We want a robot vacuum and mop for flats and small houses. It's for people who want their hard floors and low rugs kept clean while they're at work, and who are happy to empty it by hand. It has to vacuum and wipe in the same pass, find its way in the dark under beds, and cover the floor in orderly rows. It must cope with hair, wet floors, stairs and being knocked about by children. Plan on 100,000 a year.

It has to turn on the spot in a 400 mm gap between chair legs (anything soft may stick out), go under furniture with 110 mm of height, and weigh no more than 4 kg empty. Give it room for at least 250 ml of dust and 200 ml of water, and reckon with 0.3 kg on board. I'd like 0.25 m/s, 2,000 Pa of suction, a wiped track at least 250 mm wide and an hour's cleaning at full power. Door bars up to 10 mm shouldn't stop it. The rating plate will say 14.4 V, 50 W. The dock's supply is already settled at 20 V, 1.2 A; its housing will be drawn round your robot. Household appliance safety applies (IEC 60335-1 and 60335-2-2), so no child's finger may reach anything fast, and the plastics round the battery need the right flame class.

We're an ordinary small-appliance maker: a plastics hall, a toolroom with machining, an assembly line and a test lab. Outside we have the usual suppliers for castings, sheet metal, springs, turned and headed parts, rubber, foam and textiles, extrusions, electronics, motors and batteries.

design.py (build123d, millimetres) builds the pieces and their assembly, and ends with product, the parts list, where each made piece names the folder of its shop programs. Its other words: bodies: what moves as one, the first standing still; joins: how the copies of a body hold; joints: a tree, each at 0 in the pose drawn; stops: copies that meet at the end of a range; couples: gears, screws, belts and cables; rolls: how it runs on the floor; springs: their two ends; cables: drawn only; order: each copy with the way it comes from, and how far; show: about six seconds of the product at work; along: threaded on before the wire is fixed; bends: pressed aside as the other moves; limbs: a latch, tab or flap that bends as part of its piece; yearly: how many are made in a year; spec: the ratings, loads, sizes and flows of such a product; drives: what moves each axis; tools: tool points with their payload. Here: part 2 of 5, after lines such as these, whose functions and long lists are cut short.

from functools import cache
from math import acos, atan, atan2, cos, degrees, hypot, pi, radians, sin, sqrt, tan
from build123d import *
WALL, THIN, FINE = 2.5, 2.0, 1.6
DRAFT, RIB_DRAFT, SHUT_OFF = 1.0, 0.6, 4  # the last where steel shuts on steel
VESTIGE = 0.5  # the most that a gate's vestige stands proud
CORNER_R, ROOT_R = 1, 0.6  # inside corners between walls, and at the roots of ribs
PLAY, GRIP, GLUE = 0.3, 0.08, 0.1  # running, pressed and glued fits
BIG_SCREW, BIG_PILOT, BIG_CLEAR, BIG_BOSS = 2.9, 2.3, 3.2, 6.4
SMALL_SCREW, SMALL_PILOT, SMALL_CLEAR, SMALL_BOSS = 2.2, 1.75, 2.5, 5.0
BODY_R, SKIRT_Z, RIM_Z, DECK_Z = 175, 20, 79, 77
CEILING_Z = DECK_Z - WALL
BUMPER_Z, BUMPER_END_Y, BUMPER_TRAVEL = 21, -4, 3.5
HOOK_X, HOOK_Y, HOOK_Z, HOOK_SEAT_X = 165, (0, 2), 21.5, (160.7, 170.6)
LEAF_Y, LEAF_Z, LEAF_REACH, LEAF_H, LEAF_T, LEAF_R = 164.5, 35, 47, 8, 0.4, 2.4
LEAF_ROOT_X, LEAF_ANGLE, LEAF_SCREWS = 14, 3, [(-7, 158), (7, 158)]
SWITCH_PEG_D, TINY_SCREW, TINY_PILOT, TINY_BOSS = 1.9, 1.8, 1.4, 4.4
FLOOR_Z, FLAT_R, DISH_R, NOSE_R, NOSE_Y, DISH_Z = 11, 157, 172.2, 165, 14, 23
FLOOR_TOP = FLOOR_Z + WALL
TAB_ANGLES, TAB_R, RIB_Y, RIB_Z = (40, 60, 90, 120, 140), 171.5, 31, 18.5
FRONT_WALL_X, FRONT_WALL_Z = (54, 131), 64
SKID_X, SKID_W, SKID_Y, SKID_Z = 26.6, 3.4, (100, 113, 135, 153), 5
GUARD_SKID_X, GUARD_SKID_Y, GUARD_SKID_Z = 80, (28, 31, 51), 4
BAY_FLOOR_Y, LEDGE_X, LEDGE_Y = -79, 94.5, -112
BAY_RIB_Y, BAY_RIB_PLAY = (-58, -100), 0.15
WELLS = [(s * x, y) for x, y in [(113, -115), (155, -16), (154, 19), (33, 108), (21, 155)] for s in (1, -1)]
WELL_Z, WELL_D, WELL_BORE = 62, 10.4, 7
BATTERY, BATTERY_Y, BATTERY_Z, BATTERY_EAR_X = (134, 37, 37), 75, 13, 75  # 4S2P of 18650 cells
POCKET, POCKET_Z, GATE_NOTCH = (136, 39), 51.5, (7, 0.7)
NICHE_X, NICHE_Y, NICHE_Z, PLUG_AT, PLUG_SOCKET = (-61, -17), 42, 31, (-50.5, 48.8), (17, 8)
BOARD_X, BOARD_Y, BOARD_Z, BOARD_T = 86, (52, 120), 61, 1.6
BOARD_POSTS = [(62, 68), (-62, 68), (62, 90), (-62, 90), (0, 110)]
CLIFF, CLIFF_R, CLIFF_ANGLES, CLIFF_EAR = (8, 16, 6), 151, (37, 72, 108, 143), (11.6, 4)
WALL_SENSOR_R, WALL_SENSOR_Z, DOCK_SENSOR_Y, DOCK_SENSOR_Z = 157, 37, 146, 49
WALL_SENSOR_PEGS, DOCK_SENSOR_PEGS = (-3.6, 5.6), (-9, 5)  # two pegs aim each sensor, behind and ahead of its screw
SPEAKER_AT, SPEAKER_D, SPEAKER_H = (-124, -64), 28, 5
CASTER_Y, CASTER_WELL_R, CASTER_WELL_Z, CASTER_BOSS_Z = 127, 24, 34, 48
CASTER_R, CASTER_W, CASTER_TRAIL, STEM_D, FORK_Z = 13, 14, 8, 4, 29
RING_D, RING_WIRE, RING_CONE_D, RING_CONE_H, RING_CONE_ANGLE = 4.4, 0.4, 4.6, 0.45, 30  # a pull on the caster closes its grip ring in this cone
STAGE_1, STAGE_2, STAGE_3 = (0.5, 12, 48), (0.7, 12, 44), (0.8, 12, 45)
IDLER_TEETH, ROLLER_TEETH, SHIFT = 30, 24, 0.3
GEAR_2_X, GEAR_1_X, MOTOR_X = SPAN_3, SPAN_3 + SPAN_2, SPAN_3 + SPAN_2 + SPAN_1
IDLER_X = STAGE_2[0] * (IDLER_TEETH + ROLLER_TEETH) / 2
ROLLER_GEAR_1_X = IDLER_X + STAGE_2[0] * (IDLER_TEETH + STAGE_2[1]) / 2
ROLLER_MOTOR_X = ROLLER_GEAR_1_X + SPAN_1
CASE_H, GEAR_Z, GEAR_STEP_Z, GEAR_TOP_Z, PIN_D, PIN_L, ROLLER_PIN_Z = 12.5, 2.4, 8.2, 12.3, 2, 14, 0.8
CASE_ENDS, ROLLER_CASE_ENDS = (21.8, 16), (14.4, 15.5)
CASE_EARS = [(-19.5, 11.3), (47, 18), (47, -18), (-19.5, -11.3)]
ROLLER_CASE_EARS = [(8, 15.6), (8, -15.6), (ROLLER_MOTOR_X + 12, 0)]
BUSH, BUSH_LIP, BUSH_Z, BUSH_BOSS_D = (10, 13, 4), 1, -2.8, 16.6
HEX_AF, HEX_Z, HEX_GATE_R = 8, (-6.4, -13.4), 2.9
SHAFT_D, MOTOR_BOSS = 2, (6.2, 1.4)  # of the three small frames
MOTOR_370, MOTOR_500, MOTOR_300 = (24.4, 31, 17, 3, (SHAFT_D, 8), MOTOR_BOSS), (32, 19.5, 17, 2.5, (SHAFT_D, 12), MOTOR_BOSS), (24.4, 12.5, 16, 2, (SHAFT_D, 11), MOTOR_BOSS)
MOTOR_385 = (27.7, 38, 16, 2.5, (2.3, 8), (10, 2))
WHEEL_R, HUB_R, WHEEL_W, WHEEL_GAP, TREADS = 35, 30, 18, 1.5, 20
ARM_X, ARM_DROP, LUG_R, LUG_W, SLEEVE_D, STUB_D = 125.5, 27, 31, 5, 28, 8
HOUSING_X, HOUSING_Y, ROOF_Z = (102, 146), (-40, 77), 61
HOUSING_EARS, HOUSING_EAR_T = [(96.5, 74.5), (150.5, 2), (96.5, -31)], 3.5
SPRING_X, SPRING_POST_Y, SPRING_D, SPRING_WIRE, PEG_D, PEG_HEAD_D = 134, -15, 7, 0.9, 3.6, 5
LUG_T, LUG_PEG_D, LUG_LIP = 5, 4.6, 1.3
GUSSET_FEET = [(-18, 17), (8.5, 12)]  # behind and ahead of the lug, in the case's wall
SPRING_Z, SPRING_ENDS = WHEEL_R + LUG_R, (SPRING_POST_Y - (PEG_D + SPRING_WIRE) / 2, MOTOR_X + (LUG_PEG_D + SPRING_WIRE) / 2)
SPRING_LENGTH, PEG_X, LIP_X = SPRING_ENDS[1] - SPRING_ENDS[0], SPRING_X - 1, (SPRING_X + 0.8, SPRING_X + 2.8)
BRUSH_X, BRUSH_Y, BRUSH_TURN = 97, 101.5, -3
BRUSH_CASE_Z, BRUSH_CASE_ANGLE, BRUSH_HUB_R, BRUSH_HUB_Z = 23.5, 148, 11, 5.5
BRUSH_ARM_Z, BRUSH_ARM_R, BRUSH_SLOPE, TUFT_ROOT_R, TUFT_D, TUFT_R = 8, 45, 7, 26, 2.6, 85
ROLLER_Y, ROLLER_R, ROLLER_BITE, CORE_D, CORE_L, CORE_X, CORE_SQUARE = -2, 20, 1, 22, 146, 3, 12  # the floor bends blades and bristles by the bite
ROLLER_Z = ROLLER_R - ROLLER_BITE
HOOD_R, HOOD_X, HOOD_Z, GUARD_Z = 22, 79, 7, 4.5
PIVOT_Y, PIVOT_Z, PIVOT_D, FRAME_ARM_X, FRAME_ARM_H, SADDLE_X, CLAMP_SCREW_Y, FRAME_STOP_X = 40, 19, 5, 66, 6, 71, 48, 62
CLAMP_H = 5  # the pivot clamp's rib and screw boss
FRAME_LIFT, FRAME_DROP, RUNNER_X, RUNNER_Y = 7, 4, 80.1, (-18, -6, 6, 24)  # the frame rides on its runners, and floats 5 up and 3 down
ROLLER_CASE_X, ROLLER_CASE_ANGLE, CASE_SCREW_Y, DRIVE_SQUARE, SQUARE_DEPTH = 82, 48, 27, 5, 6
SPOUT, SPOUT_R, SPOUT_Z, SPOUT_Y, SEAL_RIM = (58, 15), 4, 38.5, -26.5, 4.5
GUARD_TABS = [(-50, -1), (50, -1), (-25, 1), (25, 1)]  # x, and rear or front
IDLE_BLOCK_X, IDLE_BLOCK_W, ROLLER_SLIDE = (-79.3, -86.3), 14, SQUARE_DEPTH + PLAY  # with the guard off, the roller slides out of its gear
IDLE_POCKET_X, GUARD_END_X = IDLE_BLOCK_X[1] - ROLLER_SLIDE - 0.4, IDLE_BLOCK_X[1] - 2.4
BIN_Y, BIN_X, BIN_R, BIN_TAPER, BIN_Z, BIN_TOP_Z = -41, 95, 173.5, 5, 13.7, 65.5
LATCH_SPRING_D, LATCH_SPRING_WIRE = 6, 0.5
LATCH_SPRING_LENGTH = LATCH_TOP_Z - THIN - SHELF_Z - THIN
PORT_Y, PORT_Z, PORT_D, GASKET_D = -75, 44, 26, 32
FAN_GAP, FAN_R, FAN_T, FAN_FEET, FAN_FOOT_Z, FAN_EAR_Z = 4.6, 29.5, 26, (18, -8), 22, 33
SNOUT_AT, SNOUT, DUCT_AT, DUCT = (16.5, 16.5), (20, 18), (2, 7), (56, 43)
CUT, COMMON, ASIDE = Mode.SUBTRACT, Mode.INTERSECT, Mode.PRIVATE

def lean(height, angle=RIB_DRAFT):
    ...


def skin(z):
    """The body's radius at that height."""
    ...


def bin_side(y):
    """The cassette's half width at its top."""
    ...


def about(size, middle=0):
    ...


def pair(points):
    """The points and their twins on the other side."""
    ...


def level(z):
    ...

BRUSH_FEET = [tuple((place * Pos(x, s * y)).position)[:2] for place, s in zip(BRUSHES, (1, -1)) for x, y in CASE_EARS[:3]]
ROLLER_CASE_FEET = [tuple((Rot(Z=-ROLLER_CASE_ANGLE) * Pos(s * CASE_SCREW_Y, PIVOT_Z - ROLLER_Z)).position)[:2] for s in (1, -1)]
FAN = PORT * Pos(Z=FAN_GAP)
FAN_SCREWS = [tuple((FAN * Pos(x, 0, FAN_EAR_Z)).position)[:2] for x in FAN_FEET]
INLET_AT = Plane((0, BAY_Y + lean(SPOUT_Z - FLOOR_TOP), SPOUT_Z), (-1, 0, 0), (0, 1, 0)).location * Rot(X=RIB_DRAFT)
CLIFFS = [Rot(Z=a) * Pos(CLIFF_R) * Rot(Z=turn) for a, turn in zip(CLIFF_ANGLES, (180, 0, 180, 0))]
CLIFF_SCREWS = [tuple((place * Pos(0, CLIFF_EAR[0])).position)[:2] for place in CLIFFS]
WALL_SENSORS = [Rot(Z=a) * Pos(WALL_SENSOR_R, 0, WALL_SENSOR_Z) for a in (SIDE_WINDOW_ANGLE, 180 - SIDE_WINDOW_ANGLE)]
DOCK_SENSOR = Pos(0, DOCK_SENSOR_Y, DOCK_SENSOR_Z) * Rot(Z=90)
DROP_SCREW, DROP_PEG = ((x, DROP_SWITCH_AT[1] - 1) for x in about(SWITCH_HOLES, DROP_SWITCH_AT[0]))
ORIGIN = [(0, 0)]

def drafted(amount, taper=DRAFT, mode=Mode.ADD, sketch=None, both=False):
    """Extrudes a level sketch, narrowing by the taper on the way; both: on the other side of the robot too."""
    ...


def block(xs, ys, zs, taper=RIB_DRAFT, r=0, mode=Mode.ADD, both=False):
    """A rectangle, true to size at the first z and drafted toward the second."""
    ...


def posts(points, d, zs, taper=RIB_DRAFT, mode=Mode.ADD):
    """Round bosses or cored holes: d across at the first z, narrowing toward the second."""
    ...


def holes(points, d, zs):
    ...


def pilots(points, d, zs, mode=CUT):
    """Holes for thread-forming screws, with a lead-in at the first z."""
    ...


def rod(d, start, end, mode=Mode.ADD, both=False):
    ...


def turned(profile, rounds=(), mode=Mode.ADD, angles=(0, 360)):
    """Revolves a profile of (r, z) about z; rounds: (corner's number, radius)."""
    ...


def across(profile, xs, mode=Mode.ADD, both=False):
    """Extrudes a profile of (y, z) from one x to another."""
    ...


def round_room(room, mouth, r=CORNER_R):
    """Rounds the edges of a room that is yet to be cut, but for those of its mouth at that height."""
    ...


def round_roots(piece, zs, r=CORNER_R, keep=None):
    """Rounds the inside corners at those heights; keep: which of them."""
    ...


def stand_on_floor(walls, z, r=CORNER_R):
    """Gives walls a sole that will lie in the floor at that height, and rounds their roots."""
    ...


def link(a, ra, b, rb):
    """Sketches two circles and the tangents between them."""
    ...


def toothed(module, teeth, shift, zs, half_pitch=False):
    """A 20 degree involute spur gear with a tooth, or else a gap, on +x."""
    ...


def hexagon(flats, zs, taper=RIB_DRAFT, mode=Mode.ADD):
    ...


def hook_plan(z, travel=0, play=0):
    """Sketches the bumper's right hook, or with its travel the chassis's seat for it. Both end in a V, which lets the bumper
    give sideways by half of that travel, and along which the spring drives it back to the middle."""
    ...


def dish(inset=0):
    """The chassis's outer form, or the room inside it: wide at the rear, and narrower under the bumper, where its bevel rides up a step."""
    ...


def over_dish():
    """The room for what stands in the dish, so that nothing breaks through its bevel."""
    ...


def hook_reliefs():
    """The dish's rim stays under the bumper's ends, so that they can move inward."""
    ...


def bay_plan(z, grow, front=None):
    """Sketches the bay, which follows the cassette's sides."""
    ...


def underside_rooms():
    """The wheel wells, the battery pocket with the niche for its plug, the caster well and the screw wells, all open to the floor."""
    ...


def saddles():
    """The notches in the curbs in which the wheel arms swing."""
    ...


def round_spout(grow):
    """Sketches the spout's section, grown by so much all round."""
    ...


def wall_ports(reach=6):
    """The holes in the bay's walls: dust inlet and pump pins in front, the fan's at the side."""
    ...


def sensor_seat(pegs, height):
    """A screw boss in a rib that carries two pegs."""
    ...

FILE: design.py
@cache
def make_chassis():
    root, sensors = FLOOR_TOP - 1, [tuple(place.position)[:2] for place in WALL_SENSORS]
    battery_screws, clamp_screws = pair([(BATTERY_EAR_X, BATTERY_Y)]), pair([(SADDLE_X, CLAMP_SCREW_Y)])
    with BuildPart() as bay:
        drafted(CEILING_Z - FLOOR_TOP, -RIB_DRAFT, sketch=bay_plan(FLOOR_TOP, 0))
        round_room(bay, CEILING_Z)
        drafted(CEILING_Z - FLOOR_TOP, -RIB_DRAFT, sketch=bay_plan(FLOOR_TOP, 0, LEDGE_Y))
    with BuildPart() as curbs:  # round the wheels
        block(HOUSING_X, HOUSING_Y, (WHEEL_R, root), -RIB_DRAFT, 5, both=True)
    with BuildPart() as chassis:
        add(dish())
        add(dish(WALL), mode=CUT)
        add(hook_reliefs(), mode=CUT)
        with BuildPart() as walls:  # the curbs, the battery's pocket, the caster's well and the floor's ribs
            add(curbs.part)
            block(about(POCKET[0] + 4.4), about(POCKET[1] + 4.4, BATTERY_Y), (root, POCKET_Z + WALL), r=4.2)
            block((NICHE_X[0] - 2.2, NICHE_X[1] + 2.2), (NICHE_Y - 2.2, BATTERY_Y), (root, NICHE_Z + THIN), r=4.2)
            block(about(2 * BATTERY_EAR_X + 17.4), about(17, BATTERY_Y), (root, FLOOR_Z + 7), DRAFT, 5)
            posts([(0, CASTER_Y)], 2 * CASTER_WELL_R + 4.4, (root, CASTER_WELL_Z + WALL), DRAFT)
            posts(WELLS[6:8], WELL_D, (WELL_Z + 1.5, root), -RIB_DRAFT)
            block(about(2 * FRAME_ARM_X - 16), about(FINE, RIB_Y), (root, RIB_Z))
            with GridLocations(30, 1, 3, 1):
                block(about(FINE), (RIB_Y, BATTERY_Y - POCKET[1] / 2 - 1), (root, RIB_Z - 0.5))
            for x, y in ((WELLS[6][0], CASTER_Y + 12), (60, CASTER_Y + 6)):
                block(about(FINE, x), (BATTERY_Y + POCKET[1] / 2 + 1, y), (root, RIB_Z - 0.5), both=True)
            block((CASTER_WELL_R + 1, 84), about(FINE, CASTER_Y), (root, RIB_Z), both=True)
            stand_on_floor(walls, FLOOR_TOP)
            add(over_dish(), mode=COMMON)
        add(curbs.part)
        with BuildPart() as walls:  # the bay's
            drafted(CEILING_Z - 0.2 - FLOOR_Z, RIB_DRAFT, sketch=bay_plan(FLOOR_Z, 2.8))
            block((-126, -bin_side(-92) - 1.5), about(FINE, -92), (root, RIB_Z))  # a rib
            stand_on_floor(walls, FLOOR_TOP)
            turned([(0, FLOOR_Z + 1), (FLAT_R - 0.3, FLOOR_Z + 1), (DISH_R - 1, SKIRT_Z + 0.6), (DISH_R - 1, DISH_Z), (DISH_R - 0.1, DISH_Z), (DISH_R - 1.1, CEILING_Z), (0, CEILING_Z)], mode=COMMON)
        add(bay.part, mode=CUT)
        drafted(-WALL - 1, 0, CUT, bay_plan(FLOOR_TOP, 0, LEDGE_Y))
        block(about(2 * LEDGE_X), (LEDGE_Y - 5, BAY_FLOOR_Y), (FLOOR_TOP, FLOOR_Z), 0, 3, CUT)  # a floor stays in front, and a ledge at each side
        add(wall_ports(), mode=CUT)
        with Locations(*(Pos(-bin_side(y), y) * Rot(Z=-BIN_TAPER) for y in BAY_RIB_Y)):  # ribs that hold the cassette against the fan's gasket
            block((-THIN, lean(BIN_TOP_Z - FLOOR_TOP) - BAY_RIB_PLAY), about(3), (FLOOR_TOP, BIN_TOP_Z), r=0.8)
        with BuildPart():  # tabs over the bumper's rim
            with Locations(*(Rot(Z=a) for a in TAB_ANGLES)):
                block((NOSE_R - 1.5, TAB_R), about(14), (DISH_Z, BUMPER_Z + PLAY), DRAFT)
        with BuildPart():  # the walls behind the bumper
            thin = lean(FRONT_WALL_Z - DISH_Z)
            with BuildPart(mode=ASIDE) as walls:
                turned([(NOSE_R - WALL, DISH_Z), (NOSE_R, DISH_Z), (NOSE_R - thin, FRONT_WALL_Z), (NOSE_R - WALL + thin, FRONT_WALL_Z)], angles=(0, 180))
                block(FRONT_WALL_X, (0, BODY_R), (DISH_Z, FRONT_WALL_Z), DRAFT, mode=COMMON, both=True)
            add(walls.part)
        with BuildPart():  # wells, bosses, the bumper's stops and the cliff sensors' pockets
            posts(WELLS[:6] + WELLS[8:], WELL_D, (WELL_Z + 1.5, root), -RIB_DRAFT)
            posts(BRUSH_FEET, 8.4, (BRUSH_CASE_Z, root), -DRAFT)
            posts(pair(HOUSING_EARS), BIG_BOSS, (WHEEL_R, root), -RIB_DRAFT)
            posts(FAN_SCREWS, BIG_BOSS, (FAN_FOOT_Z - 1, root), -RIB_DRAFT)
            posts(LEAF_SCREWS, SMALL_BOSS, (LEAF_Z, root), -RIB_DRAFT)
            with Locations(*WALL_SENSORS):
                sensor_seat(WALL_SENSOR_PEGS, WALL_SENSOR_Z - root)
            block(HOOK_SEAT_X, (HOOK_Y[0] - BUMPER_TRAVEL - WALL, HOOK_Y[1] + WALL), (root, LEAF_Z + 5), r=2, both=True)
            drafted(LEAF_Z + 6 - HOOK_Z, -RIB_DRAFT, CUT, hook_plan(HOOK_Z, BUMPER_TRAVEL, 0.3), True)
            with Locations(*CLIFFS):
                block(about(CLIFF[0] + 3), about(CLIFF[1] + 3), (root, FLOOR_TOP + 3), DRAFT, 1.5)
                block(about(CLIFF[0] + PLAY), about(CLIFF[1] + PLAY), (FLOOR_TOP, FLOOR_TOP + 4), 0, mode=CUT)
            posts(CLIFF_SCREWS, SMALL_BOSS, (FLOOR_TOP + CLIFF_EAR[1], root), -RIB_DRAFT)
            add(over_dish(), mode=COMMON)
        with BuildPart():  # skids that lift the caster onto a step
            across(list(zip(SKID_Y, (FLOOR_Z, SKID_Z, SKID_Z, FLOOR_Z))), about(2 * SKID_X + 10))
            block(about(SKID_W, SKID_X), (0, BODY_R), (FLOOR_Z, SKID_Z), DRAFT, mode=COMMON, both=True)
        with BuildPart():  # skids that lift the roller guard onto a door bar
            rear, toe, front = GUARD_SKID_Y
            across([(rear - 1, FLOOR_Z), (rear - 1, GUARD_SKID_Z), (toe, GUARD_SKID_Z), (front, FLOOR_Z)], about(2 * GUARD_SKID_X + 10))
            block(about(SKID_W, GUARD_SKID_X), (rear, BODY_R), (FLOOR_Z, GUARD_SKID_Z), DRAFT, mode=COMMON, both=True)
        add(saddles(), mode=CUT)
        with BuildPart():  # bosses on the battery's pocket and the caster's well, and the speaker's seat
            posts(battery_screws, BIG_BOSS, (FLOOR_Z + 15, FLOOR_Z + 6), -RIB_DRAFT)
            posts(BOARD_POSTS[:4], SMALL_BOSS + 0.6, (BOARD_Z, POCKET_Z + 1), -RIB_DRAFT)
            posts([(0, CASTER_Y)], 9, (CASTER_BOSS_Z, CASTER_WELL_Z + 1), -RIB_DRAFT)
            posts(BOARD_POSTS[4:], SMALL_BOSS, (BOARD_Z, CASTER_WELL_Z + 1), -RIB_DRAFT)
            with Locations(DOCK_SENSOR):
                sensor_seat(DOCK_SENSOR_PEGS, DOCK_SENSOR_Z - CASTER_WELL_Z - 1)
            posts([SPEAKER_AT], SPEAKER_D + 3.4, (root, FLOOR_TOP + 3), DRAFT)
            holes([SPEAKER_AT], SPEAKER_D + 2 * GLUE, (FLOOR_TOP, FLOOR_TOP + 4))
        with BuildPart():  # saddles and lower stops of the roller frame
            block(about(4, SADDLE_X), (PIVOT_Y - 5, CLAMP_SCREW_Y), (PIVOT_Z, root), -RIB_DRAFT, both=True)
            rod(PIVOT_D + PLAY, (SADDLE_X - 2.4, PIVOT_Y, PIVOT_Z), (SADDLE_X + 2.4, PIVOT_Y, PIVOT_Z), CUT, True)
            posts(clamp_screws, SMALL_BOSS + 0.4, (PIVOT_Z, root), -RIB_DRAFT)
            lowest = PIVOT_Z - FRAME_ARM_H / 2 / cos(radians(FRAME_DROP)) - lean(11, FRAME_DROP)
            block(about(6, FRAME_ARM_X - 1), (PIVOT_Y - 11, PIVOT_Y - 9), (lowest, root), -RIB_DRAFT, both=True)
        add(underside_rooms(), mode=CUT)
        with BuildSketch(level(FLOOR_Z)):  # openings for the roller unit, the side brushes and the cliff sensors
            with Locations((-1.5, ROLLER_Y - 1.5)):
                RectangleRounded(179, 62, 3)
            with Locations((90, ROLLER_Y)):
                RectangleRounded(20, 42, 3)
            with Locations((IDLE_POCKET_X + 4, ROLLER_Y)):
                RectangleRounded(16, IDLE_BLOCK_W + 10, 3)
            with Locations(*pair([(BRUSH_X, BRUSH_Y)])):
                Circle(12.5)
            with Locations(*CLIFFS):
                Rectangle(CLIFF[0] - 3, CLIFF[1] - 3)
        extrude(amount=WALL, mode=CUT)
        with BuildPart(mode=CUT):  # holes
            posts(WELLS, BIG_BOSS + 0.2, (WELL_Z, WELL_Z + 2), -10)
            posts(WELLS, BIG_CLEAR, (WELL_Z, WELL_Z - WALL), 0)
            posts(BRUSH_FEET, SMALL_CLEAR, (BRUSH_CASE_Z, BRUSH_CASE_Z - FINE), 0)
            posts([(0, CASTER_Y)], RING_CONE_D, (CASTER_BOSS_Z, CASTER_BOSS_Z - RING_CONE_H), RING_CONE_ANGLE)
            block(*(about(size - GRIP, middle) for size, middle in zip(PLUG_SOCKET, PLUG_AT)), (NICHE_Z, NICHE_Z + THIN), 0)
            for points, d, zs in [([(0, CASTER_Y)], STEM_D + 0.38, (CASTER_WELL_Z, CASTER_BOSS_Z)), (pair(HOUSING_EARS), BIG_PILOT, (WHEEL_R, FLOOR_TOP + 3)), (FAN_SCREWS, BIG_PILOT, (FAN_FOOT_Z - 1, FLOOR_TOP + 0.4)),
                                  (battery_screws, BIG_PILOT, (FLOOR_Z + 5, FLOOR_Z + 13.4)), (BOARD_POSTS[:4], SMALL_PILOT, (BOARD_Z, POCKET_Z + WALL)), (BOARD_POSTS[4:], SMALL_PILOT, (BOARD_Z, BOARD_Z - 12)),
                                  (LEAF_SCREWS, SMALL_PILOT, (LEAF_Z, LEAF_Z - 12)), ([(0, DOCK_SENSOR_Y)], SMALL_PILOT, (DOCK_SENSOR_Z, DOCK_SENSOR_Z - 10)),
                                  (sensors, SMALL_PILOT, (WALL_SENSOR_Z, WALL_SENSOR_Z - 12)), (clamp_screws, SMALL_PILOT, (PIVOT_Z, FLOOR_TOP)),
                                  (CLIFF_SCREWS, SMALL_PILOT, (FLOOR_TOP + CLIFF_EAR[1], FLOOR_Z + 1.1))]:
                pilots(points, d, zs, Mode.ADD)
    return chassis.part


@cache
def make_battery_cover():
    with BuildPart() as cover:
        ears = pair([(BATTERY_EAR_X, 0)])
        block(about(POCKET[0] - 0.7), about(POCKET[1] - 0.7), (0, THIN), DRAFT, 2)
        block((BATTERY_EAR_X - 7.6, BATTERY_EAR_X + 6), about(11.8), (0, 5), DRAFT, 2.5, both=True)
        block((POCKET[0] / 2 - 3, BATTERY_EAR_X - 4), about(11.6), (0, THIN), DRAFT, both=True)
        block((NICHE_X[0] + 0.35, NICHE_X[1] - 0.35), (NICHE_Y + 0.35 - BATTERY_Y, 0), (0, THIN), DRAFT, 2)
        posts(ears, 7, (0, 3), DRAFT, CUT)
        holes(ears, BIG_CLEAR, (3, 5))
    return cover.part


@cache
def make_battery_pad():
    with BuildPart() as pad:
        block(about(80), about(28), (0, 2), 0, 3)
    return pad.part


# Gear trains. The output turns about z, and the motor stands on +x.
# Before a cover goes on, teeth, bores, pins and thrust faces get a PAO grease that is safe on ABS

def case_plan(length, ends, ears, z, inset=0):
    with BuildSketch(level(z)) as plan:
        add(link((0, 0), ends[0] - inset, (length, 0), ends[1] - inset))
        if ears:
            with Locations(*ears):
                Circle(SMALL_BOSS / 2 + 0.2 - inset)
    return plan.sketch


def motor_seat(motor, x, zs):
    holes([(x, 0)], motor[5][0] + 0.1, zs)
    holes([(x, y) for y in about(motor[2])], motor[3] + 0.3, zs)


def bush_seat(mouth, shoulder, end):
    """The bore for a bronze bush, which goes in from inside and is shut in between its gear and a lip."""
    holes(ORIGIN, BUSH[1] - GRIP, (mouth, shoulder))
    holes(ORIGIN, BUSH[0] + 0.8, (shoulder, end))
    posts(ORIGIN, BUSH[1] + 0.5, (mouth, mouth + (1.2 if end > mouth else -1.2)), 15, CUT)


def gear_case(length, ends, ears, pins, foot=0):
    """The tub that holds a gear train; pins: (x, height of the thrust face); they stand in blind holes, at the height foot."""
    with BuildPart() as case:
        drafted(CASE_H, sketch=case_plan(length, ends, [], 0))
        drafted(CASE_H - FINE, -DRAFT, CUT, case_plan(length, ends, [], FINE, THIN))
        round_roots(case, [FINE], FINE / 2)
        posts(ears, SMALL_BOSS + 0.4, (0, CASE_H), DRAFT)
        posts(ORIGIN, BUSH_BOSS_D, (0, BUSH_Z), DRAFT)
        posts(ORIGIN, BUSH_BOSS_D, (FINE, GEAR_Z - 0.4), DRAFT)
        for x, top in pins:
            posts([(x, 0)], 4.4, (FINE, top), DRAFT)
            if not foot:
                posts([(x, 0)], 4.4, (0, -1), DRAFT)
            holes([(x, 0)], PIN_D - 0.03, (foot, top))
        bush_seat(GEAR_Z - 0.4, BUSH_Z + BUSH_LIP, BUSH_Z)
        for face in (0, CASE_H):
            pilots(ears, SMALL_PILOT, (face, CASE_H / 2))
    return case.part


def gear_cover(length, ends, ears, pins, foot=0, capped=2):
    """The lid of a gear case, with a spigot that locates it and caps over so many of the pins."""
    with BuildPart() as cover:
        drafted(FINE, sketch=case_plan(length, ends, ears, 0, 0.2))
        with BuildSketch():
            add(case_plan(length, ends, [], 0, THIN))
            add(case_plan(length, ends, [], 0, THIN + 1.2), mode=CUT)
            with Locations(*ears):
                Circle(SMALL_BOSS / 2 + 0.4, mode=CUT)
            with Locations(((pins[0] + pins[1]) / 2 - 4, 0)):
                Rectangle(38, 60, mode=CUT)
        extrude(amount=-1)
        posts(ORIGIN, BUSH_BOSS_D, (FINE, JOURNAL_END_Z - CASE_H), DRAFT)
        bush_seat(0, BUSH[2], JOURNAL_END_Z - CASE_H)
        tip = foot + PIN_L + 0.2 - CASE_H
        posts([(x, 0) for x in pins[:capped]], 4.4, (FINE, tip + 1), DRAFT)
        holes([(x, 0) for x in pins], PIN_D + 0.05, (0, tip))
        holes(ears, SMALL_CLEAR, (0, FINE))
    return cover.part


JOURNAL_END_Z, SQUARE_END_Z = CASE_H + BUSH[2] + BUSH_LIP, BUSH_Z + SQUARE_DEPTH
DRIVE_PINS = [(GEAR_2_X, GEAR_Z - 0.2), (GEAR_1_X, GEAR_Z - 0.2)]
ROLLER_PINS = [(IDLER_X, GEAR_STEP_Z - 0.2), (ROLLER_GEAR_1_X, GEAR_Z - 0.2)]
SLEEVE_Z = HOUSING_X[0] + 2.2 + PLAY - ARM_X
STUB_Z = HOUSING_X[1] - 2.2 - PLAY - ARM_X - CASE_H


@cache
def make_right_wheel_arm():
    with BuildPart() as arm:
        add(gear_case(MOTOR_X, CASE_ENDS, CASE_EARS, DRIVE_PINS))
        with Locations((MOTOR_X, 0)):  # the sleeve round the motor is the inner pivot
            bore = MOTOR_370[0] / 2 + 0.2
            turned([(bore, 0), (SLEEVE_D / 2 + 1.2, 0), (SLEEVE_D / 2 + 0.9, SLEEVE_Z), (SLEEVE_D / 2, SLEEVE_Z), (SLEEVE_D / 2, SLEEVE_Z - 2.9), (SLEEVE_D / 2 - 0.3, SLEEVE_Z - 3.2), (bore + 0.3, SLEEVE_Z - 3.2)])
            round_roots(arm, [0], ROOT_R, lambda edge: edge.length > pi * BUSH_BOSS_D - 1)
            block(about(LUG_W), (CASE_ENDS[1] - 1, LUG_R + LUG_W / 2), (0, LUG_T), DRAFT)
            block(about(LUG_W - 2), (CASE_ENDS[1] - 1.2, LUG_R - 9), (0, CASE_H - 1), DRAFT)
            with BuildSketch():  # a gusset braces the lug, which stops the arm's drop
                Polygon(GUSSET_FEET[0], (0, CASE_ENDS[1] - 1), GUSSET_FEET[1], (0, LUG_R - 1), align=None)
            drafted(LUG_T)
            lip_z, end_z = (x - ARM_X for x in LIP_X)  # the spring's peg; a lip on its loaded side keeps the hook on
            posts([(0, LUG_R)], LUG_PEG_D, (LUG_T, end_z))
            block((0, LUG_PEG_D / 2 + LUG_LIP), about(LUG_PEG_D - 1, LUG_R), (lip_z, end_z), DRAFT, 0.8)
        pilots(CASE_EARS[1:2], SMALL_PILOT, (0, CASE_H / 2))
        motor_seat(MOTOR_370, MOTOR_X, (0, FINE))
    return arm.part


@cache
def make_left_wheel_arm():
    with BuildPart() as arm:
        add(mirror(make_right_wheel_arm(), Plane.XZ, mode=ASIDE))
    return arm.part


@cache
def make_wheel_arm_cover():
    with BuildPart() as cover:
        add(gear_cover(MOTOR_X, CASE_ENDS, CASE_EARS, (GEAR_2_X, GEAR_1_X)))
        with Locations((MOTOR_X, 0)):  # the outer pivot
            turned([(2.4, FINE), (5.6, FINE), (5.5, STUB_Z), (STUB_D / 2, STUB_Z), (STUB_D / 2, STUB_Z + 2.7), (STUB_D / 2 - 0.3, STUB_Z + 3), (2.55, STUB_Z + 3)])
    return cover.part


@cache
def make_brush_gear_case():
    return gear_case(MOTOR_X, CASE_ENDS, CASE_EARS, DRIVE_PINS)


@cache
def make_brush_gear_cover():
    with BuildPart() as cover:
        add(gear_cover(MOTOR_X, CASE_ENDS, CASE_EARS, (GEAR_2_X, GEAR_1_X), capped=1))  # the motor covers the other
        motor_seat(MOTOR_500, MOTOR_X, (0, FINE))
    return cover.part


@cache
def make_roller_gear_case():
    with BuildPart() as case:
        add(gear_case(ROLLER_MOTOR_X, ROLLER_CASE_ENDS, ROLLER_CASE_EARS, ROLLER_PINS, ROLLER_PIN_Z))
        with BuildSketch():
            for foot in ROLLER_CASE_FEET:
                add(link((0, 0), 9, foot, 4))
            add(case_plan(ROLLER_MOTOR_X, ROLLER_CASE_ENDS, [], 0, 1), mode=CUT)
        extrude(amount=THIN)
        holes(ROLLER_CASE_FEET, BIG_CLEAR, (0, THIN))
        motor_seat(MOTOR_385, ROLLER_MOTOR_X, (0, FINE))
    return case.part


@cache
def make_roller_gear_cover():
    return gear_cover(ROLLER_MOTOR_X, ROLLER_CASE_ENDS, ROLLER_CASE_EARS, (IDLER_X, ROLLER_GEAR_1_X), ROLLER_PIN_Z)


def web(r0, r1, zs, r=0):
    """Cores a gear's face between hub and rim."""
    turned([(r0, zs[0]), (r1, zs[0]), (r1 - 0.3, zs[1]), (r0 + 0.3, zs[1])], [(2, r), (3, r)] if r else (), CUT)


PINION_Z = (GEAR_Z - 0.2, GEAR_Z + 4.8)


def motor_pinion(shaft_d):
    """It is pressed onto the knurled end of a motor's shaft."""
    (low, high), mouth, bore = PINION_Z, shaft_d / 2 + 0.2, (shaft_d - 0.05) / 2
    with BuildPart() as pinion:
        toothed(*STAGE_1[:2], SHIFT, PINION_Z, True)
        turned([(0, low), (mouth, low), (bore, low + 0.3), (bore, high - 0.3), (mouth, high), (0, high)], mode=CUT)
    return pinion.part


@cache
def make_pinion():
    return motor_pinion(SHAFT_D)


@cache
def make_roller_pinion():
    return motor_pinion(MOTOR_385[4][0])


@cache
def make_first_gear():
    with BuildPart() as gear:
        toothed(STAGE_1[0], STAGE_1[2], -SHIFT, (GEAR_Z, GEAR_Z + 4))
        toothed(*STAGE_2[:2], SHIFT, (GEAR_Z + 4, GEAR_TOP_Z), True)
        web(3, 9.6, (GEAR_Z, GEAR_Z + 2))
        holes(ORIGIN, PIN_D + 0.12, (GEAR_Z, GEAR_TOP_Z))
    return gear.part


@cache
def make_second_gear():
    with BuildPart() as gear:
        toothed(STAGE_2[0], STAGE_2[2], -SHIFT, (GEAR_STEP_Z, GEAR_TOP_Z))
        toothed(*STAGE_3[:2], SHIFT, (GEAR_Z, GEAR_STEP_Z), True)
        web(3, 12.4, (GEAR_TOP_Z, GEAR_TOP_Z - 2))
        holes(ORIGIN, PIN_D + 0.12, (GEAR_Z, GEAR_TOP_Z))
    return gear.part


@cache
def make_idler_gear():
    with BuildPart() as gear:
        toothed(STAGE_2[0], IDLER_TEETH, -SHIFT, (GEAR_STEP_Z, GEAR_TOP_Z), True)
        web(3, 7.6, (GEAR_TOP_Z, GEAR_TOP_Z - 2))
        holes(ORIGIN, PIN_D + 0.12, (GEAR_STEP_Z, GEAR_TOP_Z))
    return gear.part


def journals(front_z, gear_zs):
    """An output gear's shaft: a shoulder between two journals, drafted from the gear."""
    r, back = BUSH[0] / 2 - 0.05, JOURNAL_END_Z
    turned([(0, front_z), (r - 0.4, front_z), (r - 0.06, front_z + 0.4), (r, GEAR_Z), (5.9, GEAR_Z), (6, gear_zs[0]), (6, gear_zs[1]), (5.9, GEAR_TOP_Z + 0.05), (r, GEAR_TOP_Z + 0.05), (r - 0.06, back - 0.4), (r - 0.4, back), (0, back)])


@cache
def make_output_gear():
    with BuildPart() as gear:
        top = GEAR_STEP_Z - 0.4
        toothed(STAGE_3[0], STAGE_3[2], -SHIFT, (GEAR_Z + 0.2, top))
        web(5.6, 14.6, (top, GEAR_Z + 2.6), CORNER_R)
        journals(HEX_Z[0], (GEAR_Z + 0.2, GEAR_Z + 2.6))
        hexagon(HEX_AF, HEX_Z)
        posts(ORIGIN, 6.4, (JOURNAL_END_Z, HEX_Z[0] + 3.6), DRAFT, CUT)
        pilots(ORIGIN, BIG_PILOT, (HEX_Z[1], HEX_Z[0] + 1.8))
    return gear.part


@cache
def make_roller_gear():
    with BuildPart() as gear:
        toothed(STAGE_2[0], ROLLER_TEETH, SHIFT, (GEAR_STEP_Z, GEAR_TOP_Z - 0.2))
        journals(BUSH_Z, (GEAR_STEP_Z, GEAR_TOP_Z - 0.2))
        posts(ORIGIN, 6.6, (JOURNAL_END_Z, SQUARE_END_Z + 2.4), DRAFT, CUT)
        block(about(DRIVE_SQUARE + 0.3), about(DRIVE_SQUARE + 0.3), (BUSH_Z, SQUARE_END_Z + 0.4), mode=CUT)
    return gear.part


# Wheels and caster

HUB_Z = (-WHEEL_GAP, -WHEEL_GAP - WHEEL_W)
HUB_MIDDLE = sum(HUB_Z) / 2


def hex_socket():
    """The seat for an output gear's hexagon, and the hole for its screw."""
    hexagon(HEX_AF + 0.15, (HEX_Z[0] + 0.5, HEX_Z[1]), mode=CUT)
    posts(ORIGIN, 10.4, (HEX_Z[0] + 0.5, HEX_Z[0] - 0.6), 45, CUT)
    holes(ORIGIN, BIG_CLEAR, (HEX_Z[1], HEX_Z[1] - FINE))
    web(HEX_GATE_R - 0.8, HEX_GATE_R + 0.8, (HEX_Z[1], HEX_Z[1] - VESTIGE))  # clears the vestige of the gear's gate


@cache
def make_wheel_hub():
    with BuildPart() as hub:
        near, far, mid, foot = *HUB_Z, HUB_MIDDLE, HEX_Z[1] - FINE
        turned([(0, foot), (6.4, foot), (6.5, mid - 1), (HUB_R - 2.1, mid - 1), (HUB_R - 1.9, far), (HUB_R - 0.2, far), (HUB_R, mid), (HUB_R - 0.2, near), (HUB_R - 1.9, near), (HUB_R - 2.1, mid + 1),
                (10.8, mid + 1), (10.6, near), (9, near), (8.8, mid + 1), (6.5, mid + 1), (6.4, HEX_Z[0] - 0.2), (0, HEX_Z[0] - 0.2)])
        with PolarLocations(0, 8):
            block((10, HUB_R - 1), about(1.4), (mid, near - 1))
        round_roots(hub, about(THIN, mid))
        hex_socket()
    return hub.part


@cache
def make_tyre():
    with BuildPart() as tyre:
        near, far, mid = *HUB_Z, HUB_MIDDLE
        turned([(HUB_R, mid), (HUB_R - 0.2, far), (WHEEL_R - 0.3, far), (WHEEL_R, mid), (WHEEL_R - 0.3, near), (HUB_R - 0.2, near)], [(2, 1.2), (4, 1.2)])
        for z, turn in ((near, 90 / TREADS), (far, 270 / TREADS)):
            with PolarLocations(WHEEL_R, TREADS, turn):
                block(about(4), about(3.6), (z, mid + (z - mid) * 0.1), DRAFT, mode=CUT)
    return tyre.part


@cache
def housing_room():
    """The inside of the right wheel housing, with the upper halves of the pivot's saddles."""
    xs, ys = (HOUSING_X[0] + 2.2, HOUSING_X[1] - 2.2), (HOUSING_Y[0] + 2.2, HOUSING_Y[1] - 2.2)
    with BuildPart() as room:
        block((xs[0], ARM_X + 0.5), ys, (WHEEL_R, RIM_Z), r=3)
        rod(2 * WHEEL_R + 3, (0, 0, WHEEL_R), (BODY_R, 0, WHEEL_R), COMMON)
        block(xs, ys, (WHEEL_R, ROOF_Z - THIN), r=3)
        round_room(room, WHEEL_R)
        rod(SLEEVE_D + PLAY, (HOUSING_X[0] - 1, MOTOR_X, WHEEL_R), (xs[0] + 1, MOTOR_X, WHEEL_R))
        rod(STUB_D + PLAY, (xs[1] - 1, MOTOR_X, WHEEL_R), (HOUSING_X[1] + 1, MOTOR_X, WHEEL_R))
    return room.part


@cache
def make_right_wheel_housing():
    with BuildPart() as housing:
        block((HOUSING_X[0], ARM_X + WALL), HOUSING_Y, (WHEEL_R, RIM_Z), r=5)
        rod(2 * WHEEL_R + 7, (0, 0, WHEEL_R), (BODY_R, 0, WHEEL_R), COMMON)
        block(HOUSING_X, HOUSING_Y, (WHEEL_R, ROOF_Z), r=5)
        round_roots(housing, [ROOF_Z])
        with BuildSketch(level(WHEEL_R)):
            for x, y in HOUSING_EARS:
                add(link((x, y), 3.8, (x + (9 if x < ARM_X else -9), y - 0.5 * (y > MOTOR_X)), 3.9))
        drafted(HOUSING_EAR_T)
        add(housing_room(), mode=CUT)
        holes(HOUSING_EARS, BIG_CLEAR, (WHEEL_R, WHEEL_R + HOUSING_EAR_T))
        # the arm's upper stop; the end of the lug's slot is its lower one
        block((ARM_X + 3, ARM_X + 11), about(THIN), (ROOF_Z - 1, WHEEL_R + CASE_ENDS[0] - 0.05), DRAFT)
        slot_end = MOTOR_X - lean(ROOF_Z - WHEEL_R, ARM_DROP) - LUG_W / 2 / cos(radians(ARM_DROP))
        block((ARM_X - 0.6, SPRING_X + 5), (slot_end, MOTOR_X + 4), (ROOF_Z, ROOF_Z - THIN), 0, mode=CUT)
        block(about(SPRING_D + 2, SPRING_X + 0.5), (8, MOTOR_X), (ROOF_Z, ROOF_Z - THIN), 0, mode=CUT)
        # the spring's peg, on a cheek, over a window for its core
        block((PEG_X - WALL, PEG_X), (SPRING_POST_Y - 9, SPRING_POST_Y + 3.8), (ROOF_Z - 1, SPRING_Z + 3), r=0.6)
        rod(PEG_D, (PEG_X - 1, SPRING_POST_Y, SPRING_Z), (SPRING_X + 1, SPRING_POST_Y, SPRING_Z))
        rod(PEG_HEAD_D, (SPRING_X + 1, SPRING_POST_Y, SPRING_Z), (SPRING_X + 2.5, SPRING_POST_Y, SPRING_Z))
        block((PEG_X - 0.2, SPRING_X + 3), about(PEG_HEAD_D + 0.8, SPRING_POST_Y), (ROOF_Z + 0.5, ROOF_Z - THIN), 0, mode=CUT)
        # the drop switch's peg and screw boss
        posts([DROP_PEG], SWITCH_PEG_D, (ROOF_Z, ROOF_Z + 4))
        posts([DROP_SCREW], TINY_BOSS, (ROOF_Z - 1, ROOF_Z - 5.8))
        pilots([DROP_SCREW], TINY_PILOT, (ROOF_Z, ROOF_Z - 4.8))
    return housing.part


@cache
def make_left_wheel_housing():
    with BuildPart() as housing:
        add(mirror(make_right_wheel_housing(), Plane.YZ, mode=ASIDE))
    return housing.part


def coil(d, wire, length):
    with BuildPart() as spring:
        with BuildSketch():
            Circle(d / 2)
            Circle(d / 2 - wire, mode=CUT)
        extrude(amount=length)
    return spring.part


@cache
def make_wheel_spring():
    """A tension spring with an eye at each end; its length counts from the middle of the wire."""
    eye, neck = (SPRING_D - SPRING_WIRE) / 2, 5.2
    with BuildPart() as spring:
        with Locations(Pos(Z=neck)):
            add(coil(SPRING_D, SPRING_WIRE, SPRING_LENGTH - 2 * neck))
        with Locations(*(Pos(Z=z) * Rot(X=90) for z in (eye, SPRING_LENGTH - eye))):
            Torus(eye, SPRING_WIRE / 2 - 0.02)
        posts(ORIGIN, 2 * SPRING_D, (0, SPRING_LENGTH), 0, COMMON)
    return spring.part


@cache
def make_latch_spring():
    return coil(LATCH_SPRING_D, LATCH_SPRING_WIRE, LATCH_SPRING_LENGTH)


@cache
def make_caster_fork():
    with BuildPart() as fork:
        posts(ORIGIN, 40, (FORK_Z, FORK_Z + WALL), DRAFT)
        posts(ORIGIN, 9, (FORK_Z + WALL, CASTER_WELL_Z), DRAFT)
        turned([(17.6, FORK_Z + WALL), (19.2, FORK_Z + WALL), (19.1, CASTER_WELL_Z - 0.5), (17.7, CASTER_WELL_Z - 0.5)])  # it takes knocks off the stem
        with BuildPart(mode=ASIDE) as cheeks:
            block((CASTER_W / 2 + 0.3, CASTER_W / 2 + 3.5), (-16, 8), (FORK_Z, CASTER_R - 4), both=True)
            across([(-16, FORK_Z), (8, FORK_Z), (-CASTER_TRAIL + 3, CASTER_R - 4), (-CASTER_TRAIL - 4, CASTER_R - 4)], about(40), COMMON)
        add(cheeks.part)
        holes(ORIGIN, STEM_D - 0.06, (FORK_Z, CASTER_WELL_Z))
        rod(2.96, (-15, -CASTER_TRAIL, CASTER_R), (15, -CASTER_TRAIL, CASTER_R), CUT)
    return fork.part


@cache
def make_caster_wheel():
    with BuildPart() as wheel:
        w = CASTER_W / 2
        with BuildSketch(Plane.XZ):
            with BuildLine():
                ThreePointArc((CASTER_R - 2, -w), (CASTER_R, 0), (CASTER_R - 2, w))
                Polyline((CASTER_R - 2, w), (CASTER_R - 3.3, w), (CASTER_R - 3.5, 1.2), (3.8, 1.2), (3.6, w), (1.6, w), (1.6, -w), (3.6, -w), (3.8, -1.2), (CASTER_R - 3.5, -1.2), (CASTER_R - 3.3, -w), (CASTER_R - 2, -w))
            make_face()
        revolve()
    return wheel.part


STEM_HEAD, STEM_GROOVE, STEM_GROOVE_Z, STEM_L = (7, 1.8), (3.2, 0.65), CASTER_BOSS_Z + 0.2 - FORK_Z, 22
AXLE_D, AXLE_HEAD, AXLE_L, AXLE_KNURL = 3, (5, 1), 20.7, (0.3, 2.8)


def headed(d, head, length):
    turned([(0, -head[1]), (head[0] / 2, -head[1]), (head[0] / 2, 0), (d / 2, 0), (d / 2, length - 0.4), (d / 2 - 0.4, length), (0, length)], [(1, 0.4)])


@cache
def make_caster_stem():
    """Its groove is deep enough for the grip ring to close into, so that the caster pulls out from below."""
    with BuildPart() as stem:
        headed(STEM_D, STEM_HEAD, STEM_L)
        root, top = STEM_GROOVE[0] / 2, STEM_GROOVE_Z + STEM_GROOVE[1]
        turned([(root, STEM_GROOVE_Z), (STEM_D, STEM_GROOVE_Z), (STEM_D, top), (root, top)], mode=CUT)
    return stem.part


@cache
def make_caster_axle():
    """It is knurled under its head."""
    with BuildPart() as axle:
        headed(AXLE_D, AXLE_HEAD, AXLE_L)
    return axle.part


# Side brushes, in the place of their gear train

ARM_LEVEL = BRUSH_ARM_Z - BRUSH_CASE_Z


def on_arm(r):
    """The point at that radius on the line along which an arm slopes to the floor."""
    return Vector(r, 0, ARM_LEVEL - lean(r - BRUSH_HUB_R, BRUSH_SLOPE))

@cache
def make_side_brush():
    """Its screw's head lies sunk in the domed hub."""
    with BuildPart() as brush:
        seat, low, top = HEX_Z[1] - FINE, BRUSH_HUB_Z - BRUSH_CASE_Z, BUSH_Z - 2
        turned([(0, seat), (3.1, seat), (3.2, low), (6.5, low), (BRUSH_HUB_R, ARM_LEVEL), (10.6, top), (8.7, top), (8.4, ARM_LEVEL + 0.8), (6.6, ARM_LEVEL + 0.8), (6.4, HEX_Z[0] - 0.2), (0, HEX_Z[0] - 0.2)], [(3, 5)])
        root, tip = on_arm(BRUSH_HUB_R - 2), on_arm(BRUSH_ARM_R)
        with PolarLocations(0, 3):
            add(Solid.make_cone(2.4, 2.1, (tip - root).length, Plane(root, z_dir=tip - root)))
            rod(TUFT_D, on_arm(TUFT_ROOT_R), on_arm(BRUSH_ARM_R + 1), CUT)
        hex_socket()
    return brush.part


@cache
def make_bristle_tuft():
    """Free, its tip would reach 2.5 below the floor, which bends it level and spreads it."""
    neck = on_arm(BRUSH_ARM_R + 1)
    rows = [(neck.X, neck.Z + BRUSH_CASE_Z, 3, 2.9), (54, 2.7, 3.2, 2.6), (62, 1.7, 4.2, 2.3), (70, 1.15, 5.8, 2.1), (78, 1, 8, 1.9), (TUFT_R, 0.9, 10, 1.8)]
    with BuildPart() as tuft:
        for r, z, wide, high in rows:
            with BuildSketch(Plane.YZ.offset(r)):
                with Locations((0, z - BRUSH_CASE_Z)):
                    Ellipse(wide / 2, high / 2)
        loft()
        rod(TUFT_D, on_arm(TUFT_ROOT_R), on_arm(BRUSH_ARM_R + 1.5))
    return tuft.part


@cache
def make_felt_washer():
    with BuildPart() as washer:
        posts(ORIGIN, 20, (0, 2), 0)
        holes(ORIGIN, BUSH[0] + 0.2, (0, 2))
    return washer.part


# Roller unit

def hood(r, foot):
    """Sketches the section of the roller's hood: a half round on walls that end at the foot's half width."""
    with BuildSketch(Plane.YZ) as section:
        with BuildLine():
            ThreePointArc((ROLLER_Y - r, PIVOT_Z), (ROLLER_Y, PIVOT_Z + r), (ROLLER_Y + r, PIVOT_Z))
            Polyline((ROLLER_Y + r, PIVOT_Z), (ROLLER_Y + foot, HOOD_Z), (ROLLER_Y - foot, HOOD_Z), (ROLLER_Y - r, PIVOT_Z))
        make_face()
    return section.sketch


@cache
def hood_room():
    """The inside of the hood, the pocket for the idle block and the notch for the gear case's boss."""
    with BuildPart() as room:
        extrude(hood(HOOD_R, HOOD_R + 0.2), HOOD_X + 1, both=True)
        block(about(2 * HOOD_X + 0.8), about(80), (HOOD_Z, RIM_Z), mode=COMMON)
        round_room(room, HOOD_Z)
        block((IDLE_POCKET_X, 0), about(IDLE_BLOCK_W + 0.6, ROLLER_Y), (HOOD_Z, ROLLER_Z + IDLE_BLOCK_W / 2 + 0.1))
        block((HOOD_X - 2, ROLLER_CASE_X + 1), about(BUSH_BOSS_D + 0.5, ROLLER_Y), (HOOD_Z, ROLLER_Z))
        rod(BUSH_BOSS_D + 0.2, (HOOD_X - 2, ROLLER_Y, ROLLER_Z), (ROLLER_CASE_X + 1, ROLLER_Y, ROLLER_Z))
    return room.part


def spout(inset, ys, taper):
    """The duct from the hood to the bin, or its bore."""
    with BuildPart() as duct:
        block(about(SPOUT[0] - 2 * inset), about(SPOUT[1] - 2 * inset), (ys[0], ys[1]), taper, SPOUT_R - inset)
    return duct.part.moved(Pos(Z=SPOUT_Z) * Rot(X=-90))


@cache
def make_roller_frame():
    with BuildPart() as frame:
        outer = HOOD_R + THIN
        extrude(hood(outer, outer - 0.2), HOOD_X + 3, both=True)
        with BuildPart(mode=ASIDE) as ends:
            for z in (HOOD_Z - 1, RIM_Z):
                block(about(2 * (HOOD_X + WALL)), about(80), (PIVOT_Z, z))
        add(ends.part, mode=COMMON)
        for z in (HOOD_Z, ROLLER_Z + IDLE_BLOCK_W / 2 + THIN):
            block((IDLE_POCKET_X - THIN, -HOOD_X), about(IDLE_BLOCK_W + 4.6, ROLLER_Y), (PIVOT_Z, z))
        add(spout(0, (SPOUT_Y, ROLLER_Y), -RIB_DRAFT))
        block(about(120), about(2 * outer + 2.4, ROLLER_Y), (PIVOT_Z, PIVOT_Z - THIN), DRAFT)  # ledges for the guard's catches
        for z in about(FRAME_ARM_H, PIVOT_Z):  # the arms
            block(about(4, FRAME_ARM_X), (ROLLER_Y + HOOD_R, PIVOT_Y + 3), (PIVOT_Z, z), both=True)
        rod(PIVOT_D, (FRAME_ARM_X, PIVOT_Y, PIVOT_Z), (SADDLE_X + 3, PIVOT_Y, PIVOT_Z), both=True)
        for y in about(2 * CASE_SCREW_Y, ROLLER_Y):
            rod(BIG_BOSS + 0.4, (ROLLER_CASE_X - 10, y, PIVOT_Z), (ROLLER_CASE_X, y, PIVOT_Z))
            rod(BIG_PILOT, (ROLLER_CASE_X - 8.5, y, PIVOT_Z), (ROLLER_CASE_X, y, PIVOT_Z), CUT)
        add(hood_room(), mode=CUT)
        add(spout(FINE, (SPOUT_Y, ROLLER_Y - THIN), RIB_DRAFT), mode=CUT)
    return frame.part


GUARD_TAB_Y, GUARD_TAB_W = HOOD_R + THIN + 1.4, 11


@cache
def make_roller_guard():
    with BuildPart() as guard:
        block((GUARD_END_X, HOOD_X + WALL), about(2 * GUARD_TAB_Y + 3.4, ROLLER_Y), (HOOD_Z, GUARD_Z), 3, 3)
        chamfer(guard.edges().group_by(Axis.Z)[0], 1.2)
        block(about(CORE_L + 2 * WALL + 1.4, CORE_X), about(34, ROLLER_Y), (HOOD_Z, GUARD_Z), DRAFT, 2, CUT)
        block((HOOD_X + 0.4, HOOD_X + 2.2), about(BUSH_BOSS_D - 0.4, ROLLER_Y), (HOOD_Z, ROLLER_Z - BUSH_BOSS_D / 2 - PLAY))
        block((GUARD_END_X + 0.2, IDLE_BLOCK_X[1] - 0.2), about(IDLE_BLOCK_W - 1, ROLLER_Y), (HOOD_Z, ROLLER_Z + 2), r=0.5)  # this finger keeps the roller in its gear
        with BuildPart():  # the runners
            rear, heel, toe, front = (ROLLER_Y + y for y in RUNNER_Y)
            across([(rear, HOOD_Z - 1), (rear, GUARD_Z), (heel, 0), (toe, 0), (front, GUARD_Z), (front, HOOD_Z - 1)], about(2 * HOOD_X + 8))
            block(about(FINE, RUNNER_X), about(80), (HOOD_Z - 1, 0), DRAFT, mode=COMMON, both=True)
        for x, way in GUARD_TABS:  # catches with a ramp each way, each over a window for its barb's core
            with Locations(Pos(x, ROLLER_Y) * Rot(Z=90 - 90 * way)):
                y, barb = GUARD_TAB_Y, PIVOT_Z + 0.1
                with BuildPart(mode=ASIDE) as tab:
                    across([(y, HOOD_Z), (y + 1.6, HOOD_Z), (y + 1.2, barb + 3.4), (y + 0.1, barb + 3.4), (y - 0.8, barb + 1), (y - 0.8, barb + 0.7), (y - 0.14, barb)], about(GUARD_TAB_W + 2))
                    block(about(GUARD_TAB_W), about(10, y), (HOOD_Z, barb + 4), SHUT_OFF, mode=COMMON)
                add(tab.part)
                block(about(GUARD_TAB_W), (y - 2.2, y), (HOOD_Z, GUARD_Z), 0, mode=CUT)
    return guard.part


SCRAPER_Y = ROLLER_Y - 17.2
SCRAPER_SECTION = [(-3.6, 0), (-3.6, -1.2), (-1.6, -1.2), (0, -GUARD_Z), (1, 0.4 - GUARD_Z), (0, 0)]


@cache
def make_scraper():
    with BuildPart() as scraper:
        across(SCRAPER_SECTION, about(CORE_L))
    return scraper.part


@cache
def make_pivot_clamp():
    with BuildPart() as clamp:
        reach = CLAMP_SCREW_Y - PIVOT_Y
        block(about(5), (-5, reach), (0, THIN), 0)
        posts([(0, reach)], SMALL_BOSS + 0.6, (0, CLAMP_H))
        block(about(THIN), (0, reach), (THIN, CLAMP_H))
        rod(PIVOT_D + 3.6, (-2.5, 0, 0), (2.5, 0, 0))
        block(about(20), about(40), (0, -10), 0, mode=CUT)
        rod(PIVOT_D + PLAY, (-3, 0, 0), (3, 0, 0), CUT)
        holes([(0, reach)], SMALL_CLEAR, (0, CLAMP_H))
    return clamp.part


def strip_section(tip, play=0):
    """The outline of a blade or bristle strip: a dovetail root, and a tip of that width."""
    half = [(7.6 - play, 1.6 + play), (9.2 + play, 1.6 + play), (9.8 + play, 0.8 + play), (CORE_D / 2, 0.8 + play), (ROLLER_R, tip / 2)]
    return [(r, -w) for r, w in half] + half[::-1]


def core_section():
    with BuildSketch() as section:
        Circle(CORE_D / 2)
        RectangleRounded(CORE_SQUARE, CORE_SQUARE, 1, mode=CUT)
        with PolarLocations(0, 4):
            Polygon(*strip_section(2, 0.1), align=None, mode=CUT)
    return section.sketch


@cache
def make_roller_core():
    with BuildPart() as core:
        extrude(core_section(), CORE_L / 2, both=True)
    return core.part


def strip(tip):
    with BuildPart() as blade:
        with BuildSketch():
            Polygon(*strip_section(tip), align=None)
        extrude(amount=CORE_L / 2, both=True)
    return blade.part


@cache
def make_roller_blade():
    return strip(1)


def roller_cap():
    """A hair disc on a hollow square that is pressed into the core."""
    with BuildPart() as cap:
        posts(ORIGIN, 27, (0, WALL), DRAFT)
        block(about(CORE_SQUARE + 0.08), about(CORE_SQUARE + 0.08), (0, -10), r=2.4)
        block(about(CORE_SQUARE - 4), about(CORE_SQUARE - 4), (-10, 0), DRAFT, 1, CUT)
    return cap.part


@cache
def make_roller_drive_cap():
    """Its square fills the gear's socket, and has a lead-in at its tip."""
    with BuildPart() as cap:
        add(roller_cap())
        tip = ROLLER_CASE_X + SQUARE_END_Z - CORE_X - CORE_L / 2
        block(about(DRIVE_SQUARE + 0.1), about(DRIVE_SQUARE + 0.1), (WALL, tip))
        chamfer(cap.edges().group_by(Axis.Z)[-1], 0.5)
        posts(ORIGIN, 2, (0, tip - 3), mode=CUT)
    return cap.part


IDLE_BEARING_Z = CORE_X - CORE_L / 2 - IDLE_BLOCK_X[0]


@cache
def make_roller_idle_cap():
    with BuildPart() as cap:
        add(roller_cap())
        end = IDLE_BEARING_Z + 4.4
        turned([(0, WALL), (2.8, WALL), (2.7, IDLE_BEARING_Z), (2.01, IDLE_BEARING_Z), (2.01, end - 0.4), (1.6, end), (0, end)])  # seat for bearing 684
        posts(ORIGIN, 2, (0, IDLE_BEARING_Z - 1.5), mode=CUT)
    return cap.part


@cache
def make_idle_block():
    """It holds the roller's bearing and drops out with the roller."""
    with BuildPart() as holder:
        depth = IDLE_BLOCK_X[0] - IDLE_BLOCK_X[1]
        block(about(IDLE_BLOCK_W), (HOOD_Z - ROLLER_Z, IDLE_BLOCK_W / 2), (0, depth), r=1.5)
        turned([(0, 0), (4.8, 0), (4.48, 0.4), (4.48, 4), (3.7, 4), (3.6, depth - FINE), (0, depth - FINE)], mode=CUT)  # seat for bearing 684
        block(about(IDLE_BLOCK_W - 4), (HOOD_Z - ROLLER_Z + THIN, -6.8), (0, depth - FINE), DRAFT, 0.5, CUT)
    return holder.part


FOLD_H, FOLD_WALL, FOLD_R, FOLD_LEAN = 9.6, 0.6, 1.2, 3  # silicone of 20 Shore A, thin enough to yield to the frame's weight
FOLD_GAP = 1.5  # room for the fold to lean toward the bay's wall


@cache
def make_inlet_bellows():
    """A flared lip against the cassette, a neck in the bay's wall, a fold that lets the frame float, and a cuff on its spout."""
    neck, cuff = SEAL_RIM + GRIP / 2, SPOUT_Y - INLET_AT.position.Y - 0.6
    rear = lambda grow, inset=0: (grow, WALL + FOLD_GAP + lean(grow - neck, FOLD_LEAN) + inset / cos(radians(FOLD_LEAN)))
    front = lambda grow, inset=0: (grow, cuff - lean(grow - 1.1, FOLD_LEAN) - inset / cos(radians(FOLD_LEAN)))
    crown, under = [rear(FOLD_H), front(FOLD_H)], [wall(FOLD_H - FOLD_WALL, FOLD_WALL) for wall in (front, rear)]
    outside = [(7, -2.8), (neck, 0), rear(neck), *crown, front(1.1), (1.1, cuff + 3.4)]
    inside = [(-0.1, cuff + 3.4), front(-0.1, FOLD_WALL), *under, rear(3.4, FOLD_WALL), (3.4, -0.3), (6, -2.8)]
    with BuildPart() as bellows:
        with BuildSketch(mode=ASIDE) as spout:
            round_spout(0)
        with BuildSketch(Plane.YZ.shift_origin((0, SPOUT[1] / 2, 0))) as section:
            Polygon(*outside, *inside, align=None)
            for points, radius in ((crown, FOLD_R), (under, FOLD_R - FOLD_WALL)):
                fillet([section.vertices().sort_by_distance(point)[0] for point in points], radius)
        sweep(path=spout.sketch.wire())
    return bellows.part


# Air: the fan's axis is z, x points forward and y up

FLANGE_Z = (FAN_GAP - 1.7, FAN_GAP + 0.25)


@cache
def make_fan_gasket():
    """The cassette presses its lip back by a millimetre, and its flange is squeezed by a quarter between the bay's wall and the fan."""
    with BuildPart() as gasket:
        r, lip = (GASKET_D + GRIP) / 2, PORT_D / 2 + 0.6
        turned([(lip, -1.4), (lip + 1, -1.4), (r, 0.8), (r, FLANGE_Z[0]), (r + 2.5, FLANGE_Z[0]), (r + 2.5, FLANGE_Z[1]), (r - 1.1, FLANGE_Z[1]), (r - 1.2, 0.9)])
    return gasket.part


GUARD_D, GUARD_BAR, GUARD_PITCH = 30, 1.2, 5.4


@cache
def make_fan_guard():
    """A grille that keeps a child's finger from the impeller; it is shut in between the gasket's lip and the fan."""
    with BuildPart() as guard:
        with BuildSketch():
            Circle(GUARD_D / 2 - 1)
            with GridLocations(GUARD_PITCH, 1, 5, 1):
                Rectangle(GUARD_PITCH - GUARD_BAR, GUARD_D, mode=CUT)
        extrude(amount=-THIN)
        turned([(PORT_D / 2, 0), (GUARD_D / 2, 0), (GUARD_D / 2, -WALL), (GUARD_D / 2 - 0.4, -WALL - 0.5), (PORT_D / 2 + 0.5, -WALL - 0.5), (PORT_D / 2, -THIN)])
    return guard.part


def shell_inside(inset):
    """The upper shell's inner wall as the exhaust duct meets it."""
    with BuildPart() as wall:
        turned([(0, 0), (skin(0) - WALL - inset, 0), (skin(RIM_Z) - WALL - inset, RIM_Z), (0, RIM_Z)])
    return wall.part.moved((FAN * Pos(Z=FAN_T)).inverse())


@cache
def make_exhaust_duct():
    with BuildPart() as duct:
        xs, ys = about(DUCT[0], DUCT_AT[0]), about(DUCT[1], DUCT_AT[1])
        block(xs, ys, (0, 45), -RIB_DRAFT, 4)
        add(shell_inside(0.6), mode=COMMON)
        block((xs[0] + FINE, xs[1] - FINE), (ys[0] + FINE, ys[1] - FINE), (FINE, 46), -RIB_DRAFT, 2.4, CUT)
        for y in (-8, 3):  # ribs that keep the foam off the floor
            block((xs[0] + 1, xs[1] - 1), about(1.2, y), (1, FINE + 3))
        round_roots(duct, [FINE], FINE / 2)
        block(about(SNOUT[0] - GRIP, SNOUT_AT[0]), about(SNOUT[1] - GRIP, SNOUT_AT[1]), (0, FINE), 0, 2, CUT)
    return duct.part


@cache
def make_exhaust_foam():
    with BuildPart() as foam:
        block(about(DUCT[0] - 3), about(DUCT[1] - 3), (0, 4), 0, 2.5)
    return foam.part
